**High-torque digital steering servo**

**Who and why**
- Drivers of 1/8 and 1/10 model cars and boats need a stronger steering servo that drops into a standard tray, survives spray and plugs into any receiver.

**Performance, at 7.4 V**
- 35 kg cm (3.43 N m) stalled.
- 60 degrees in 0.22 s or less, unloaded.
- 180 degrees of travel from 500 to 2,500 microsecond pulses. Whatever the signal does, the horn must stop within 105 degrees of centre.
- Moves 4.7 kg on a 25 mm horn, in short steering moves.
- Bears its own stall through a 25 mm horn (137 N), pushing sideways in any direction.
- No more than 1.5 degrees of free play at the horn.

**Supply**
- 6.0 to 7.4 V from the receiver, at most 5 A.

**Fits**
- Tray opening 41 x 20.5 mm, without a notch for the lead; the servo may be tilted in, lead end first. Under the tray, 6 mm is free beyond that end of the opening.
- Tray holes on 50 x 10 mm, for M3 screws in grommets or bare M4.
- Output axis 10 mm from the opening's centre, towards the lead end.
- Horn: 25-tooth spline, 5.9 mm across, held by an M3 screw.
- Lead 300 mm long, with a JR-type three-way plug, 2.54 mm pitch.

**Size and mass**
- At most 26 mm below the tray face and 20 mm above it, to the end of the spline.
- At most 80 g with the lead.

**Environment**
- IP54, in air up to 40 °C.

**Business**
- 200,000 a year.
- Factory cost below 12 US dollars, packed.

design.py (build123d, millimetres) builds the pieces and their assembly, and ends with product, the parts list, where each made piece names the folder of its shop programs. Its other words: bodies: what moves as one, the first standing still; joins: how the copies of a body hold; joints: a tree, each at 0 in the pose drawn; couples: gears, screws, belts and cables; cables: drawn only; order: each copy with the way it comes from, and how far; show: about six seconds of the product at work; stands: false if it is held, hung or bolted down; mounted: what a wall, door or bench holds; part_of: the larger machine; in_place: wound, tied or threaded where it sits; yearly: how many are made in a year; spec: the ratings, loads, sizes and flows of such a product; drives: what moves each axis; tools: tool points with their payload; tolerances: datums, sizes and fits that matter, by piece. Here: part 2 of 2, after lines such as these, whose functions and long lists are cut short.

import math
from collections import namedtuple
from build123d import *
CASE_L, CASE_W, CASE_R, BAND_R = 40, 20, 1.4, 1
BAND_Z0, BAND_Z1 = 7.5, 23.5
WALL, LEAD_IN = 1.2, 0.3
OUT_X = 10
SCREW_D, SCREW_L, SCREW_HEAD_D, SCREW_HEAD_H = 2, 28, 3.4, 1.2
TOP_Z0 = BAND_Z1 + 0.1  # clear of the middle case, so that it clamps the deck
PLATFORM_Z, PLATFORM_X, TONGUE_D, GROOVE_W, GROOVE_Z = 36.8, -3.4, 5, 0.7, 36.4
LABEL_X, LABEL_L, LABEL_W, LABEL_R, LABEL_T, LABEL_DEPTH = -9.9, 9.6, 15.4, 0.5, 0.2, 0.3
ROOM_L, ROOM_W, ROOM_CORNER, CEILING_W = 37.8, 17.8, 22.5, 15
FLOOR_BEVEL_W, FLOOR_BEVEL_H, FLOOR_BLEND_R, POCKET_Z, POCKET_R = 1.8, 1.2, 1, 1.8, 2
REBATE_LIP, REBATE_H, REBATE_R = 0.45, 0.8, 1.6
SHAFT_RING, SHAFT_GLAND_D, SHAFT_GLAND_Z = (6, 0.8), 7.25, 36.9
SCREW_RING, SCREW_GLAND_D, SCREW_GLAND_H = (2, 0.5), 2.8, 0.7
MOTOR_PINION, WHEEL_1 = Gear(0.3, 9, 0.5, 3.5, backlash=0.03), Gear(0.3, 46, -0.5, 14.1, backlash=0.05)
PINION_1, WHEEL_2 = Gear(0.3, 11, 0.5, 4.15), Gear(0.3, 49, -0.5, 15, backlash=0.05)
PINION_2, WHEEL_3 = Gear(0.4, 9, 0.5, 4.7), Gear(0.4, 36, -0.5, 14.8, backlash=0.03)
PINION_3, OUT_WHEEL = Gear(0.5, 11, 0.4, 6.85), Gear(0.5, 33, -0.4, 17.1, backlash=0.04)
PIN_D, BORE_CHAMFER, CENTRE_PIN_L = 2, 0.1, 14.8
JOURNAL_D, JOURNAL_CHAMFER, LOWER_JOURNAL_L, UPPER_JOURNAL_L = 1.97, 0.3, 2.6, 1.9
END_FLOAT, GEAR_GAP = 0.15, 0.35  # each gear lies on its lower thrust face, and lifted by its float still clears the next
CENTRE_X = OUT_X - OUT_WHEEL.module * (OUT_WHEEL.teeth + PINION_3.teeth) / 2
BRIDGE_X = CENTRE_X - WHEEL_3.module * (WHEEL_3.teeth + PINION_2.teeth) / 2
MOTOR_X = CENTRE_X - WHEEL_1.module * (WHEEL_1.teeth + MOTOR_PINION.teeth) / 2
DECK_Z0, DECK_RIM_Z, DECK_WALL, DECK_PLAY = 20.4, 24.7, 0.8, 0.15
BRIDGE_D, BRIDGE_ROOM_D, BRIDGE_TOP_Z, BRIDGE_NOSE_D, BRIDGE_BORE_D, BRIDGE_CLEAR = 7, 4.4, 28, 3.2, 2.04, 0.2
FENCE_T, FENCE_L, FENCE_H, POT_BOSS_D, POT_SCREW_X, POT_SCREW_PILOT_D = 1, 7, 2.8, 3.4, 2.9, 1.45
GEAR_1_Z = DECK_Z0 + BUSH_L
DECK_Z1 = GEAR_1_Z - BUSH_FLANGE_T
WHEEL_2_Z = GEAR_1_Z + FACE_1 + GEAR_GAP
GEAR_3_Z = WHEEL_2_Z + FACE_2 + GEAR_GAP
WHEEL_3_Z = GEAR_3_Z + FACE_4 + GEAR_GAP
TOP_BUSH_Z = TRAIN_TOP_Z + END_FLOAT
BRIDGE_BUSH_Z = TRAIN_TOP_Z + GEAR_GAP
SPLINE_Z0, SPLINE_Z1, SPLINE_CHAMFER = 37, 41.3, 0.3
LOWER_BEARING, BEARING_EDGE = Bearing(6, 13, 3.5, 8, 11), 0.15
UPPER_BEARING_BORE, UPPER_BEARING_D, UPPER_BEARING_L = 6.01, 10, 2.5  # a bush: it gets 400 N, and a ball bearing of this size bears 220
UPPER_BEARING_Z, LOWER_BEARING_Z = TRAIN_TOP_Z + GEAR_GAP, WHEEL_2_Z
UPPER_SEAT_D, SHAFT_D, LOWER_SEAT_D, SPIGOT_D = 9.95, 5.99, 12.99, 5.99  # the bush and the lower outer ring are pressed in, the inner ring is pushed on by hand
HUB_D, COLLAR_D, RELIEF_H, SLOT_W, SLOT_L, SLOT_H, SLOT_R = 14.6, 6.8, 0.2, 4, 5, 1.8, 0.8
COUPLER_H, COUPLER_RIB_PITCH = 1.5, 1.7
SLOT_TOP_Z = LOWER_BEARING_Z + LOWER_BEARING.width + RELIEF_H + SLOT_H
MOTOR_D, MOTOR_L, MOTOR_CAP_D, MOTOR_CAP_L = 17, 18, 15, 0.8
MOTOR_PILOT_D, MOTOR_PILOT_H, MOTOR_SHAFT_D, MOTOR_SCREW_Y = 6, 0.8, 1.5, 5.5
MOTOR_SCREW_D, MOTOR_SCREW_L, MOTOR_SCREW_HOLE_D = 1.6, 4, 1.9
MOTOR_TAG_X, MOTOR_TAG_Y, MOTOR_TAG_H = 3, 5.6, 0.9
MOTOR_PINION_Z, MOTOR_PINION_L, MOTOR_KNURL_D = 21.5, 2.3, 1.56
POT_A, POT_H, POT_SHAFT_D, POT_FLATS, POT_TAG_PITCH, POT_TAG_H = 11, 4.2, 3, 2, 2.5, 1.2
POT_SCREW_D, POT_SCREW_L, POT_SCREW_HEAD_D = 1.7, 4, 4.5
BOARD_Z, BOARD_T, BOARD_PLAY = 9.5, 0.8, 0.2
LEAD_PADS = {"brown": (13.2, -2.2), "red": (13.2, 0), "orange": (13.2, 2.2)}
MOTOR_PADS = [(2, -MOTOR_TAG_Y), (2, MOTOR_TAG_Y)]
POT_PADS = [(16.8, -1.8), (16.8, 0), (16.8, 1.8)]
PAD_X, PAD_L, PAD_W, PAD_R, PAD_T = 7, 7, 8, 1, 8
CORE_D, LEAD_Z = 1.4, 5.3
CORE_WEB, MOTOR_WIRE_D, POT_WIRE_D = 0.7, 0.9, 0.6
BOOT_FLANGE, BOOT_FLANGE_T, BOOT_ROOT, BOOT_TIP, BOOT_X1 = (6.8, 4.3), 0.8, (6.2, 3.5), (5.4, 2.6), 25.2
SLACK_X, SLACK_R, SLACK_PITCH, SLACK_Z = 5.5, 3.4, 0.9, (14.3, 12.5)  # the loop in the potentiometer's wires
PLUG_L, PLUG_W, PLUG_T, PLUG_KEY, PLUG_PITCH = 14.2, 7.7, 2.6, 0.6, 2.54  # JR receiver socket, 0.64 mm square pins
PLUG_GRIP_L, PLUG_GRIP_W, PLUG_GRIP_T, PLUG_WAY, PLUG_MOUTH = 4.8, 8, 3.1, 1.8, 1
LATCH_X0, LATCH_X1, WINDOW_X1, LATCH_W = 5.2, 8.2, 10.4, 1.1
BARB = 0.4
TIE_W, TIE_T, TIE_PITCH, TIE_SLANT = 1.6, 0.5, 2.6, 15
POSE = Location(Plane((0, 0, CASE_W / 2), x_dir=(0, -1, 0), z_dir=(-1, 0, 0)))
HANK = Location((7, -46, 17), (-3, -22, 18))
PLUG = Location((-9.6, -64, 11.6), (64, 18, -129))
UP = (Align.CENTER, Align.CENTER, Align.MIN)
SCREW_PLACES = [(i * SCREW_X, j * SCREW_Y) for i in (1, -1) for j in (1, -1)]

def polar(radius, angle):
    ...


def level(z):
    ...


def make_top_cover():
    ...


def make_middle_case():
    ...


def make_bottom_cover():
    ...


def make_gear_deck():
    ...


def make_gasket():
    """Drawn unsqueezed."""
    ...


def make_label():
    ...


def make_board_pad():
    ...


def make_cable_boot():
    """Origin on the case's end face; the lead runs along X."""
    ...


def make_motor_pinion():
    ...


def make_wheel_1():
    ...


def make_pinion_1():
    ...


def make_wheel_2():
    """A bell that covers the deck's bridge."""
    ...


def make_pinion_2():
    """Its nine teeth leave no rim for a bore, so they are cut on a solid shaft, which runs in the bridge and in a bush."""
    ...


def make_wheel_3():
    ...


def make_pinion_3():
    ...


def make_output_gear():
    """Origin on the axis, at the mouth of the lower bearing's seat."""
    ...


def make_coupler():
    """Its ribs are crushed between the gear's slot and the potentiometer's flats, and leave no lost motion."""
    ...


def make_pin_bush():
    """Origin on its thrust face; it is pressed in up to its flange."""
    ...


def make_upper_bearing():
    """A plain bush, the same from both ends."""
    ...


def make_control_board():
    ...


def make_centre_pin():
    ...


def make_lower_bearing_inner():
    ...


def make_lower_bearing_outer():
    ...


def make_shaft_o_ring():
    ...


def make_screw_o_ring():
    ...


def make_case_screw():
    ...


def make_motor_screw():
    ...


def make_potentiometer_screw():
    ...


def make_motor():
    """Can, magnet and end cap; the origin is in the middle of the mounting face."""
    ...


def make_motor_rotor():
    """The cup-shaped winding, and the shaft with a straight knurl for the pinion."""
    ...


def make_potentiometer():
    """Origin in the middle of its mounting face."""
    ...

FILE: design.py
def make_potentiometer_shaft():
    flat_z = LOWER_BEARING_Z + LOWER_BEARING.width - DECK_Z0
    with BuildPart() as part:
        with Locations((0, 0, 1.05 - POT_H)):
            Cylinder(POT_SHAFT_D / 2, flat_z + POT_H - 1.05, align=UP)
        with BuildSketch(level(flat_z)):
            Circle(POT_SHAFT_D / 2)
            Rectangle(POT_SHAFT_D, POT_FLATS, mode=Mode.INTERSECT)
        extrude(amount=SLOT_TOP_Z - 0.1 - DECK_Z0 - flat_z)
        chamfer(part.edges().group_by(Axis.Z)[-1], 0.3)
    return part.part


def make_plug_housing():
    """Origin where the lead enters; the latch windows face +Z."""
    ways = [(0, k * PLUG_PITCH) for k in (-1, 0, 1)]
    with BuildPart() as part:
        Box(PLUG_L, PLUG_W, PLUG_T, align=(Align.MIN, Align.CENTER, Align.CENTER))
        chamfer(part.edges().filter_by(Axis.X).group_by(Axis.Z)[0], PLUG_KEY)
        with Locations((0, 0, PLUG_T / 2)):
            Box(PLUG_GRIP_L, PLUG_GRIP_W, PLUG_GRIP_T, align=(Align.MIN, Align.CENTER, Align.MAX))
        with Locations(*ways):
            Box(PLUG_L - 1, PLUG_WAY, PLUG_WAY, align=(Align.MIN, Align.CENTER, Align.CENTER), mode=Mode.SUBTRACT)
        with BuildSketch(Plane.YZ.offset(PLUG_L)):
            with GridLocations(PLUG_PITCH, 1, 3, 1):
                Rectangle(PLUG_MOUTH + 0.6, PLUG_MOUTH + 0.6)
        extrude(amount=-1, taper=17, mode=Mode.SUBTRACT)
        with BuildSketch():
            with Locations(*[(LATCH_X0, y) for _, y in ways]):
                Rectangle(WINDOW_X1 - LATCH_X0, PLUG_WAY, align=(Align.MIN, Align.CENTER))
                Rectangle(LATCH_X1 - LATCH_X0, LATCH_W, align=(Align.MIN, Align.CENTER), mode=Mode.SUBTRACT)
        extrude(amount=PLUG_T, mode=Mode.SUBTRACT)
        # Each latch drops a barb behind its contact
        for _, y in ways:
            with BuildSketch(Plane.XZ.offset(-y)):
                Polygon((LATCH_X1 - 4 * BARB, PLUG_WAY / 2), (LATCH_X1, PLUG_WAY / 2 - BARB), (LATCH_X1, PLUG_WAY / 2), align=None)
            extrude(amount=LATCH_W / 2, both=True)
    return part.part


def make_plug_contact():
    """A crimp barrel, a neck, and a box that takes the receiver's pin."""
    side = PLUG_WAY - 0.1
    with BuildPart() as part:
        with BuildSketch(Plane.YZ.offset(2)):
            Circle(side / 2)
        extrude(amount=3)
        with BuildSketch(Plane.YZ.offset(5)):
            with Locations((0, -side / 4)):
                Rectangle(1.1, side / 3)
        extrude(amount=LATCH_X1 - 5)
        with BuildSketch(Plane.YZ.offset(LATCH_X1)):
            RectangleRounded(side - 0.2, side, 0.25)
        extrude(amount=PLUG_L - 1 - LATCH_X1)
        with BuildSketch(Plane.YZ.offset(PLUG_L)):
            Rectangle(0.8, 0.8)
        extrude(amount=LATCH_X1 + 0.5 - PLUG_L, mode=Mode.SUBTRACT)
    return part.part


def make_lead_tie():
    """Two turns round the hank, which runs along X."""
    width, height = 6 * CORE_D + 1.2, 3 * CORE_D + 0.3
    with BuildPart() as part:
        for x in (-TIE_PITCH / 2, TIE_PITCH / 2):
            with BuildSketch(Plane((x, 0, 0), x_dir=(*polar(1, 90 - TIE_SLANT), 0), z_dir=(*polar(1, -TIE_SLANT), 0))):
                RectangleRounded(width + 2 * TIE_T, height + 2 * TIE_T, 1 + TIE_T)
                RectangleRounded(width, height, 1, mode=Mode.SUBTRACT)
            extrude(amount=TIE_W / 2, both=True)
        with Locations((0, 0, -height / 2 - TIE_T - 0.3)):  # its twisted ends
            Cylinder(0.7, TIE_PITCH + 2 * TIE_W, rotation=(0, 90, 0))
    return part.part


if __name__ == "__main__":
    FLIP = Rot(180, 0, 0)
    bush, gasket, contact = make_pin_bush(), make_gasket(), make_plug_contact()
    case_screw, screw_ring, motor_screw = make_case_screw(), make_screw_o_ring(), make_motor_screw()
    assembly = Compound(children=[
        POSE * make_middle_case(),  # Middle case-1
        POSE * make_top_cover(),  # Top cover-1
        POSE * make_bottom_cover(),  # Bottom cover-1
        POSE * make_gear_deck(),  # Gear deck-1
        POSE * Pos(0, 0, BAND_Z1 - REBATE_H / 2) * gasket,  # Case gasket-1
        POSE * Pos(0, 0, BAND_Z0 + REBATE_H / 2) * gasket,  # Case gasket-2
        *[POSE * Pos(x, y, POCKET_Z) * FLIP * case_screw for x, y in SCREW_PLACES],  # Case screw
        *[POSE * Pos(x, y, POCKET_Z + SCREW_GLAND_H / 2) * screw_ring for x, y in SCREW_PLACES],  # Screw O-ring
        POSE * Pos(LABEL_X, 0, PLATFORM_Z - LABEL_DEPTH) * make_label(),  # Label-1
        POSE * Pos(MOTOR_X, 0, DECK_Z0) * make_motor(),  # Motor-1
        POSE * Pos(MOTOR_X, 0, DECK_Z0) * make_motor_rotor(),  # Motor rotor-1
        *[POSE * Pos(MOTOR_X, y, DECK_Z1) * motor_screw for y in (MOTOR_SCREW_Y, -MOTOR_SCREW_Y)],  # Motor screw, thread lock
        POSE * Pos(MOTOR_X, 0, MOTOR_PINION_Z) * make_motor_pinion(),  # Motor pinion-1
        POSE * Pos(CENTRE_X, 0, GEAR_1_Z) * FLIP * bush,  # Pin bush-1
        POSE * Pos(CENTRE_X, 0, TOP_BUSH_Z) * bush,  # Pin bush-2
        POSE * Pos(BRIDGE_X, 0, BRIDGE_BUSH_Z) * bush,  # Pin bush-3
        POSE * Pos(CENTRE_X, 0, DECK_Z0) * make_centre_pin(),  # Centre pin-1
        POSE * Pos(CENTRE_X, 0, GEAR_1_Z) * make_wheel_1(),  # First wheel-1
        POSE * Pos(CENTRE_X, 0, GEAR_1_Z) * make_pinion_1(),  # First pinion-1
        POSE * Pos(BRIDGE_X, 0, WHEEL_2_Z) * make_wheel_2(),  # Second wheel-1
        POSE * Pos(BRIDGE_X, 0, BRIDGE_TOP_Z - LOWER_JOURNAL_L) * make_pinion_2(),  # Second pinion-1
        POSE * Pos(CENTRE_X, 0, WHEEL_3_Z) * make_wheel_3(),  # Third wheel-1
        POSE * Pos(CENTRE_X, 0, GEAR_3_Z) * make_pinion_3(),  # Third pinion-1
        POSE * Pos(OUT_X, 0, LOWER_BEARING_Z) * make_output_gear(),  # Output gear-1
        POSE * Pos(OUT_X, 0, UPPER_BEARING_Z) * make_upper_bearing(),  # Upper bearing-1
        POSE * Pos(OUT_X, 0, LOWER_BEARING_Z) * make_lower_bearing_inner(),  # Lower bearing inner-1
        POSE * Pos(OUT_X, 0, LOWER_BEARING_Z) * make_lower_bearing_outer(),  # Lower bearing outer-1
        POSE * Pos(OUT_X, 0, SHAFT_GLAND_Z - SHAFT_RING[1] / 2) * make_shaft_o_ring(),  # Shaft O-ring-1
        POSE * Pos(OUT_X, 0, SLOT_TOP_Z - COUPLER_H) * make_coupler(),  # Potentiometer coupler-1
        POSE * Pos(OUT_X, 0, DECK_Z0) * make_potentiometer(),  # Potentiometer-1
        POSE * Pos(OUT_X, 0, DECK_Z0) * make_potentiometer_shaft(),  # Potentiometer shaft-1
        POSE * Pos(POT_SCREW_X, 0, DECK_Z0 - POT_H) * FLIP * make_potentiometer_screw(),  # Potentiometer screw-1
        POSE * Pos(0, 0, BOARD_Z) * make_control_board(),  # Control board-1
        POSE * Pos(PAD_X, 0, WALL) * make_board_pad(),  # Board pad-1
        POSE * Pos(CASE_L / 2, 0, LEAD_Z) * make_cable_boot(),  # Cable boot-1
        HANK * Pos(0.3, 0.3, -CORE_D) * make_lead_tie(),  # Lead tie-1
        PLUG * make_plug_housing(),  # Plug housing-1
        *[PLUG * Pos(0, k * PLUG_PITCH, 0) * contact for k in (-1, 0, 1)],  # Plug contact
    ])


def at(x, y, z, frame=POSE):
    return (frame * Pos(x, y, z)).position


def way(x, y, z, frame=POSE):
    return (at(x, y, z, frame) - frame.position).normalized()


RISE, SINK = way(0, 0, 1), way(0, 0, -1)

# The lead, 300 long, is folded in a hank: (along, across) of the brown core, from the servo's end to the plug's
HANK_PATH = [(-5.5, -2.2), (0, -1.9), (6, -2.5), (13, -2.9), (18.6, -1.6), (21.5, 2), (18.8, 5.5), (13, 5), (6, 3.3), (0, 2.45), (-5, 3.2), (-11, 5.4), (-16, 7.4),
             (-19.2, 8.2), (-20.7, 6.8), (-19.5, 5.4), (-16, 4.4), (-11, 3.2), (-5, 1.7), (0, 1), (6, 1.8), (13, 3.1), (17.2, 3.5), (19.3, 1.6), (17.3, -0.4), (13, -1.1),
             (6, -0.9), (0, -0.45), (-5, 0.2), (-11, 1.1), (-16, 2.3), (-20.4, 4), (-22.4, 7), (-19.6, 9.7), (-16, 9.1), (-11, 7), (-5, 4.7), (0, 3.9), (6, 4.9), (13, 7),
             (19.8, 7.6), (23.7, 2.5), (19.7, -3.1), (13, -4.8), (6, -4.2), (0, -3.35), (-6, -3.9)]
# Between boot and hank it makes half a twist: (middle core, the way from brown to orange)
TAIL = [((-6.6, -32.5, 9), (0.6, -0.1, 0.8)), ((-6, -38, 7.3), (0.95, -0.1, 0.3)), ((-5.7, -44, 6.5), (0.9, 0, -0.4)), ((-5, -49.5, 7), (0.45, -0.15, -0.9)),
        ((-2.2, -52.2, 10), (0.55, -0.35, -0.75))]


def lead_core(colour):
    k = list(LEAD_PADS).index(colour) - 1
    pad_x, pad_y = LEAD_PADS[colour]
    inside = [(at(pad_x, pad_y, BOARD_Z), SINK), (at(pad_x + BOARD_Z - LEAD_Z, k * CORE_D, LEAD_Z), way(1, 0, 0)), (at(BOOT_X1, k * CORE_D, LEAD_Z), way(1, 0, 0))]
    free = [Vector(p) + Vector(across).normalized() * k * CORE_D for p, across in TAIL]
    free += [at(u, v, -(k + 1) * CORE_D, HANK) for u, v in HANK_PATH]
    plug = [(at(x, k * PLUG_PITCH, 0, PLUG), way(1, 0, 0, PLUG)) for x in (0, 2)]
    chain = [inside[-1][0], *free, plug[0][0]]
    tangents = [((b - a).normalized() + (c - b).normalized()).normalized() for a, b, c in zip(chain, chain[1:], chain[2:])]
    return [["case", p, d] for p, d in inside + list(zip(free, tangents)) + plug]


def motor_wire(x, y):
    z, bend = DECK_Z0 - MOTOR_L - MOTOR_TAG_H + MOTOR_WIRE_D / 2, 3.2
    return [["case", at(MOTOR_X + MOTOR_TAG_X + 0.2, y, z), way(1, 0, 0)], ["case", at(x - bend, y, z), way(1, 0, 0)],
            ["case", at(x, y, z + bend + 1), RISE], ["case", at(x, y, BOARD_Z), RISE]]


def pot_wire(k):
    """About 30 long, so that it is soldered with the board outside the case; it then lies in a loop over the board."""
    (x, y), radius, bend, (high, low) = POT_PADS[1 - k], SLACK_R + k * SLACK_PITCH, 2.2, SLACK_Z
    tag = (OUT_X - 1.2, k * POT_TAG_PITCH, DECK_Z0 - POT_H - POT_TAG_H + POT_WIRE_D / 2)
    stations = [(tag, (-1, (1 - k) / 2, -0.4)), ((SLACK_X, radius, high + k * 0.3), (-1, 0.2, -0.2)), ((SLACK_X - radius, 0, (high + low) / 2), (0, -1, -0.15)),
                ((SLACK_X, -radius, low), (1, 0, 0)), ((OUT_X + 1, y, low), (1, 0.1, 0)), ((x - bend, y, low), (1, 0, 0)), ((x, y, BOARD_Z + BOARD_T), (0, 0, -1))]
    return [["case", at(*point), way(*heading)] for point, heading in stations]


def put(*copies, come=RISE, travel=25):
    return {"put": list(copies), "from": come, "travel": travel}


def four(name):
    return [f"{name}-{k}" for k in range(1, 5)]


def mesh(follows, drive, follower, driver, between):
    return {"follows": follows, "drive": drive, "ratio": -driver.teeth / follower.teeth, "between": between}


def seat(x, z, **size):
    """A moulded seat that sets a centre distance of the train."""
    return {"at": [x, 0, z], "position": 0.12, **size}


BEARING_BAND = [-0.05, 0.05]
STALL_TORQUE, HORN_L, VOLTS, MOTOR_OHMS = 3.43, 25, 7.4, 1.8
NYLON, ACETAL, GEAR_STEEL = "PA6-GF30", "acetal (POM)", "case-hardening steel 16MnCr5"
MOTOR = f"coreless brushed DC motor 17 x 18, {VOLTS} V, 14500 rpm, {MOTOR_OHMS} ohm, 18.6 mN m and 4.1 A stalled, knurled shaft"
POTENTIOMETER = "servo potentiometer 5 kOhm, 220 degrees, 11 mm, 3 mm shaft with two flats"
LOWER_BEARING_NAME = "ball bearing 618/6, open, 6 x 13 x 3.5, static rating 430 N or more"
CONTACTS = [f"Plug contact-{k}" for k in (1, 2, 3)]

product = {
    "name": "Digital servo, 35 kg cm",
    "yearly": 200000,
    "pieces": {
        "Top cover": {"folder": "top_cover", "material": NYLON, "finish": "#1d1d20 plastic"},
        "Middle case": {"folder": "middle_case", "material": "aluminium 6063-T6", "finish": "#f5a80c anodised"},
        "Bottom cover": {"folder": "bottom_cover", "material": NYLON, "finish": "#1d1d20 plastic"},
        "Gear deck": {"folder": "gear_deck", "material": NYLON, "finish": "#1d1d20 plastic"},
        "Case gasket": {"folder": "case_gasket", "material": "silicone", "finish": "orange rubber"},
        "Cable boot": {"folder": "cable_boot", "material": "TPE", "finish": "black rubber"},
        "Label": {"folder": "label", "material": "PET", "finish": "#34332f plastic"},
        "Board pad": {"folder": "board_pad", "material": "foam", "finish": "black foam"},
        "Control board": {"folder": "control_board", "material": "FR4", "finish": "green plastic"},
        "Pin bush": {"folder": "pin_bush", "material": "brass C360", "finish": "brass"},
        "Upper bearing": {"folder": "upper_bearing", "material": "phosphor bronze", "finish": "brass"},
        "Motor pinion": {"folder": "motor_pinion", "material": "brass C360", "finish": "brass"},
        "First wheel": {"folder": "first_wheel", "material": GEAR_STEEL, "finish": "steel"},
        "First pinion": {"folder": "first_pinion", "material": GEAR_STEEL, "finish": "steel"},
        "Second wheel": {"folder": "second_wheel", "material": GEAR_STEEL, "finish": "steel"},
        "Second pinion": {"folder": "second_pinion", "material": GEAR_STEEL, "finish": "steel"},
        "Third wheel": {"folder": "third_wheel", "material": GEAR_STEEL, "finish": "steel"},
        "Third pinion": {"folder": "third_pinion", "material": GEAR_STEEL, "finish": "steel"},
        "Output gear": {"folder": "output_gear", "material": GEAR_STEEL, "finish": "nickel"},
        "Potentiometer coupler": {"folder": "potentiometer_coupler", "material": ACETAL, "finish": "white plastic"},
        "Centre pin": {"bought": f"hardened and ground pin {PIN_D} h6 x {CENTRE_PIN_L}", "material": "bearing steel 100Cr6", "finish": "steel"},
        "Lower bearing inner": {"bought": LOWER_BEARING_NAME, "finish": "steel", "grams": 0.6},
        "Lower bearing outer": {"bought": LOWER_BEARING_NAME, "finish": "steel", "grams": 1.3},
        "Shaft O-ring": {"bought": "ORING {}x{}".format(*SHAFT_RING), "material": "rubber NBR"},
        "Screw O-ring": {"bought": "ORING {}x{}".format(*SCREW_RING), "material": "rubber NBR"},
        "Case screw": {"bought": f"thread-forming pan head screw for plastics PB {SCREW_D} x {SCREW_L}", "material": "bolt steel 23MnB4", "finish": "blackened steel",
                       "threads": [{"male": True, "d": SCREW_D, "pitch": -0.6, "from": [0, 0, 8 - SCREW_L], "to": [0, 0, -SCREW_L]}]},
        "Motor screw, thread lock": {"bought": f"ISO7045 M{MOTOR_SCREW_D}x{MOTOR_SCREW_L}"},
        "Potentiometer screw": {"bought": f"thread-forming washer head screw for plastics PWB {POT_SCREW_D} x {POT_SCREW_L}", "material": "bolt steel 23MnB4", "finish": "zinc steel",
                                "threads": [{"male": True, "d": POT_SCREW_D, "pitch": -0.5, "from": [0, 0, 0], "to": [0, 0, -POT_SCREW_L]}]},
        "Motor": {"bought": MOTOR, "finish": "zinc steel", "grams": 19,
                  "threads": [{"male": False, "d": MOTOR_SCREW_D, "pitch": 0.35, "from": [0, y, 0], "to": [0, y, -3]} for y in (MOTOR_SCREW_Y, -MOTOR_SCREW_Y)]},
        "Motor rotor": {"bought": MOTOR, "finish": "steel", "grams": 3},
        "Potentiometer": {"bought": POTENTIOMETER, "finish": "black plastic", "grams": 1.2},
        "Potentiometer shaft": {"bought": POTENTIOMETER, "finish": "brass", "grams": 0.6},
        "Plug housing": {"bought": "JR servo plug housing, 3 ways, 2.54 mm", "material": "PA6", "finish": "#2a2a2d plastic"},
        "Plug contact": {"bought": "JR servo crimp socket contact, gold plated, 22 AWG", "material": "phosphor bronze", "finish": "gold", "grams": 0.06},
        "Lead tie": {"bought": "twist tie, plastic-covered wire", "material": "PVC", "finish": "white plastic"},
    },
    "bodies": {
        "case": ["Middle case-1"],
        "output": ["Output gear-1", "Lower bearing outer-1", "Potentiometer coupler-1", "Potentiometer shaft-1"],
        "gear 3": ["Third pinion-1", "Third wheel-1"],
        "gear 2": ["Second pinion-1", "Second wheel-1"],
        "gear 1": ["First pinion-1", "First wheel-1"],
        "rotor": ["Motor rotor-1", "Motor pinion-1"],
    },
    # The centre pin and the gears are dropped in and trapped by the top cover, so they can be changed from above
    "joins": [
        ["Motor pinion-1", "Motor rotor-1", "press"],
        # The stubs of the pinions' teeth carry the torque, and the gears' thrust faces keep the wheels on
        ["First pinion-1", "First wheel-1", "press"],
        ["Second pinion-1", "Second wheel-1", "press"],
        ["Third pinion-1", "Third wheel-1", "press"],
        ["Upper bearing-1", "Top cover-1", "press"],
        ["Lower bearing outer-1", "Output gear-1", "press"],
        # Only the coupler's ribs grip; it pulls off the potentiometer with the output gear
        ["Potentiometer coupler-1", "Output gear-1", "press"],
        ["Potentiometer shaft-1", "Potentiometer coupler-1", "press"],
        ["Pin bush-1", "Gear deck-1", "press"],
        ["Pin bush-2", "Top cover-1", "press"],
        ["Pin bush-3", "Top cover-1", "press"],
        # The case screws squeeze the boot between the bottom cover's notch and the middle case; its flanges take the pull
        ["Cable boot-1", "Bottom cover-1", "clamp"],
        ["Potentiometer-1", "Gear deck-1", "glue"],
        ["Label-1", "Top cover-1", "glue"],
        ["Board pad-1", "Bottom cover-1", "glue"],
        *[[contact, "Plug housing-1", "snap"] for contact in CONTACTS],
    ],
    "joints": [
        # The controller's range; the output gear's lug meets a block 5 degrees further on, in a stall with 530 N on 7 mm2
        {"name": "output", "type": "hinge", "on": "case", "moves": "output", "at": at(OUT_X, 0, UPPER_BEARING_Z), "axis": RISE, "range": [-90, 90]},
        {"name": "gear 3", "type": "hinge", "on": "case", "moves": "gear 3", "at": at(CENTRE_X, 0, WHEEL_3_Z), "axis": RISE},
        {"name": "gear 2", "type": "hinge", "on": "case", "moves": "gear 2", "at": at(BRIDGE_X, 0, WHEEL_3_Z), "axis": RISE},
        {"name": "gear 1", "type": "hinge", "on": "case", "moves": "gear 1", "at": at(CENTRE_X, 0, WHEEL_2_Z), "axis": RISE},
        {"name": "rotor", "type": "hinge", "on": "case", "moves": "rotor", "at": at(MOTOR_X, 0, DECK_Z0), "axis": RISE},
    ],
    "couples": [
        mesh("gear 3", "output", PINION_3, OUT_WHEEL, ["Third pinion-1", "Output gear-1"]),
        mesh("gear 2", "gear 3", PINION_2, WHEEL_3, ["Second pinion-1", "Third wheel-1"]),
        mesh("gear 1", "gear 2", PINION_1, WHEEL_2, ["First pinion-1", "Second wheel-1"]),
        mesh("rotor", "gear 1", MOTOR_PINION, WHEEL_1, ["Motor pinion-1", "First wheel-1"]),
    ],
    # Stalled, 7.4 V drive 3.87 A through winding, lead and bridge: 4.7 mN m / A x (3.87 - 0.15) A x 273 x 0.75 = 3.58 N m, less 0.10 in the upper bearing.
    # Unloaded, 14500 rpm / 273 = 318 degrees a second, or 0.19 s for 60 degrees.
    # The rated torque is for the short moves of steering: held for minutes, it heats the motor until U1 cuts back
    "drives": [{"joint": "output", "by": ["Motor-1", "Motor rotor-1"], "rated": 1.17, "peak": STALL_TORQUE, "speed": 318, "brake": False}],
    # The payload hangs 25 mm out on the user's horn, and asks 1.15 N m; with no horn fitted, its point is the spline's end
    "tools": [{"on": "Output gear-1", "at": at(OUT_X, 0, SPLINE_Z1), "payload_kg": 4.7}],
    # Rails: 6.0 to 7.4 V from the receiver, 1.4 A rated and 3.9 A stalled, by the red and brown cores (22 AWG) to J1;
    #        3.3 V, 10 mA, from regulator U2 to controller U1 and the potentiometer.
    # Motor: MOSFET bridge Q1 to Q4 (5 A, 20 A pulsed), by two 24 AWG wires from the holes M1.
    # Potentiometer: U1's analogue input, by three 30 AWG wires from the holes RV1.
    # Command: pulses of 500 to 2500 us, by the orange core and R7 to U1. There is no brake or stop button: it stops with its supply.
    # Protection: U1's program adds up the winding's heat from duty and speed, on top of the case's temperature from its own sensor, and
    #        cuts the current to a fifth at 120 C or after 1.5 s of stall: 27 W x 1.5 s / 0.8 J/K = 51 K, for a winding good to 125 C.
    #        It stops the drive while the case is over 70 C or the wiper reads open, and never drives outward past the range.
    #        Before a reversal it shorts the motor until the output turns at less than 45 degrees a second, so that the supply gives 4.4 A at most
    "cables": [
        {"d": CORE_D, "finish": "#6e2226 plastic", "through": lead_core("brown")},
        {"d": CORE_D, "finish": "#e01a22 plastic", "through": lead_core("red")},
        {"d": CORE_D, "finish": "#f47418 plastic", "through": lead_core("orange")},
        *[{"d": MOTOR_WIRE_D, "finish": f"{colour} plastic", "through": motor_wire(*pad)} for colour, pad in zip(("black", "red"), MOTOR_PADS)],
        *[{"d": POT_WIRE_D, "finish": f"{colour} plastic", "through": pot_wire(k)} for k, colour in zip((1, 0, -1), ("red", "white", "black"))],
    ],
    "order": [
        put("Gear deck-1"),
        put("Pin bush-1"),
        {"group": "motor", "steps": [put("Motor-1", "Motor rotor-1"), put("Motor pinion-1")]},
        put("@motor", come=SINK),
        put("Motor screw, thread lock-1", "Motor screw, thread lock-2"),
        put("Potentiometer-1", "Potentiometer shaft-1", come=SINK),
        put("Potentiometer screw-1", come=SINK),
        put("Middle case-1", come=SINK),
        put("Centre pin-1"),
        {"group": "gear 1", "steps": [put("First wheel-1"), put("First pinion-1")]},
        put("@gear 1"),
        {"group": "gear 2", "steps": [put("Second wheel-1"), put("Second pinion-1")]},
        put("@gear 2"),
        {"group": "output", "steps": [put("Output gear-1"), put("Potentiometer coupler-1", come=SINK), put("Lower bearing outer-1", "Lower bearing inner-1", come=SINK)]},
        put("@output"),
        {"group": "gear 3", "steps": [put("Third pinion-1"), put("Third wheel-1")]},
        put("@gear 3"),
        put("Case gasket-1"),
        # The top cover comes with its seal and bearing; the greased spline enters first, and guides it onto the pins and the deck
        {"group": "top", "steps": [put("Top cover-1"), put("Pin bush-2", "Pin bush-3", come=SINK), put("Shaft O-ring-1", come=SINK),
                                   put("Upper bearing-1", come=SINK)]},
        put("@top"),
        put("Case gasket-2", come=SINK),
        # Lead and motor wires come on the board. The potentiometer's wires are soldered to it outside the case, and the motor's tags once it is seated
        put("Control board-1", come=SINK),
        put("Cable boot-1", come=SINK),
        {"group": "bottom", "steps": [put("Bottom cover-1"), put("Board pad-1"), put(*four("Screw O-ring"), come=SINK)]},
        put("@bottom", come=SINK),
        put(*four("Case screw"), come=SINK, travel=SCREW_L + 4),
        put("Label-1"),
        {"group": "plug", "steps": [put("Plug housing-1"), put(*CONTACTS, come=way(-1, 0, 0, PLUG), travel=PLUG_L)]},
        put("@plug", come=way(1, 0, 0, PLUG)),
        {"put": ["Lead tie-1"], "in_place": "wound"},
    ],
    "show": [{"move": {"output": 90}, "seconds": 1.2}, {"move": {"output": -90}, "seconds": 2}, {"move": {"output": 45}, "seconds": 1.5}, {"move": {"output": 0}, "seconds": 1}],
    "tolerances": {
        "Gear deck": {"datums": [[0, 4, DECK_Z0], [CENTRE_X, 0, DECK_Z0 + 1]],
                      "features": [seat(BRIDGE_X, BRIDGE_TOP_Z - 1), seat(MOTOR_X, DECK_Z0 + MOTOR_PILOT_H * 3 / 4),
                                   seat(OUT_X + SPIGOT_D / 2, LOWER_BEARING_Z + 1, size=BEARING_BAND)]},
        "Top cover": {"datums": [[0, (CASE_W + ROOM_W) / 4, TOP_Z0], [CENTRE_X, 0, TOP_BUSH_Z + 1]],
                      "features": [seat(OUT_X, UPPER_BEARING_Z + 1, size=BEARING_BAND), seat(BRIDGE_X, BRIDGE_BUSH_Z + 1)]},
        "Upper bearing": {"datums": [[4, 0, 0], [UPPER_BEARING_D / 2, 0, 1]],
                          "features": [{"at": [0, 0, 1], "size": "H7", "position": 0.02, "ra": 0.4},
                                       {"at": [UPPER_BEARING_D / 2, 0, 1], "size": "h7", "ra": 0.8}]},
        "Output gear": {"general": "ISO 2768-fH",
                        "datums": [[COLLAR_D / 2 - 0.2, 0, UPPER_BEARING_Z - END_FLOAT - LOWER_BEARING_Z], [SHAFT_D / 2, 0, UPPER_BEARING_Z + 1 - LOWER_BEARING_Z]],
                        "features": [{"at": [0, 0, 1], "size": "H6", "position": 0.02, "ra": 0.4},
                                     {"at": [SHAFT_D / 2, 0, UPPER_BEARING_Z + 1 - LOWER_BEARING_Z], "size": "h5", "ra": 0.4}]},
    },
    "stands": False,
    "mounted": ["Top cover-1"],
    "part_of": "steering of a 1/10 model car",
    "spec": {"grams": 70, "volts": VOLTS, "watts": 10, "ip": 54,
             "loads": [{"joint": "output", "newton_metres": STALL_TORQUE},
                       {"on": "Output gear-1", "newtons": round(1000 * STALL_TORQUE / HORN_L), "way": way(0, 1, 0), "at": at(OUT_X, 0, SPLINE_Z1 - 2)}]},
}
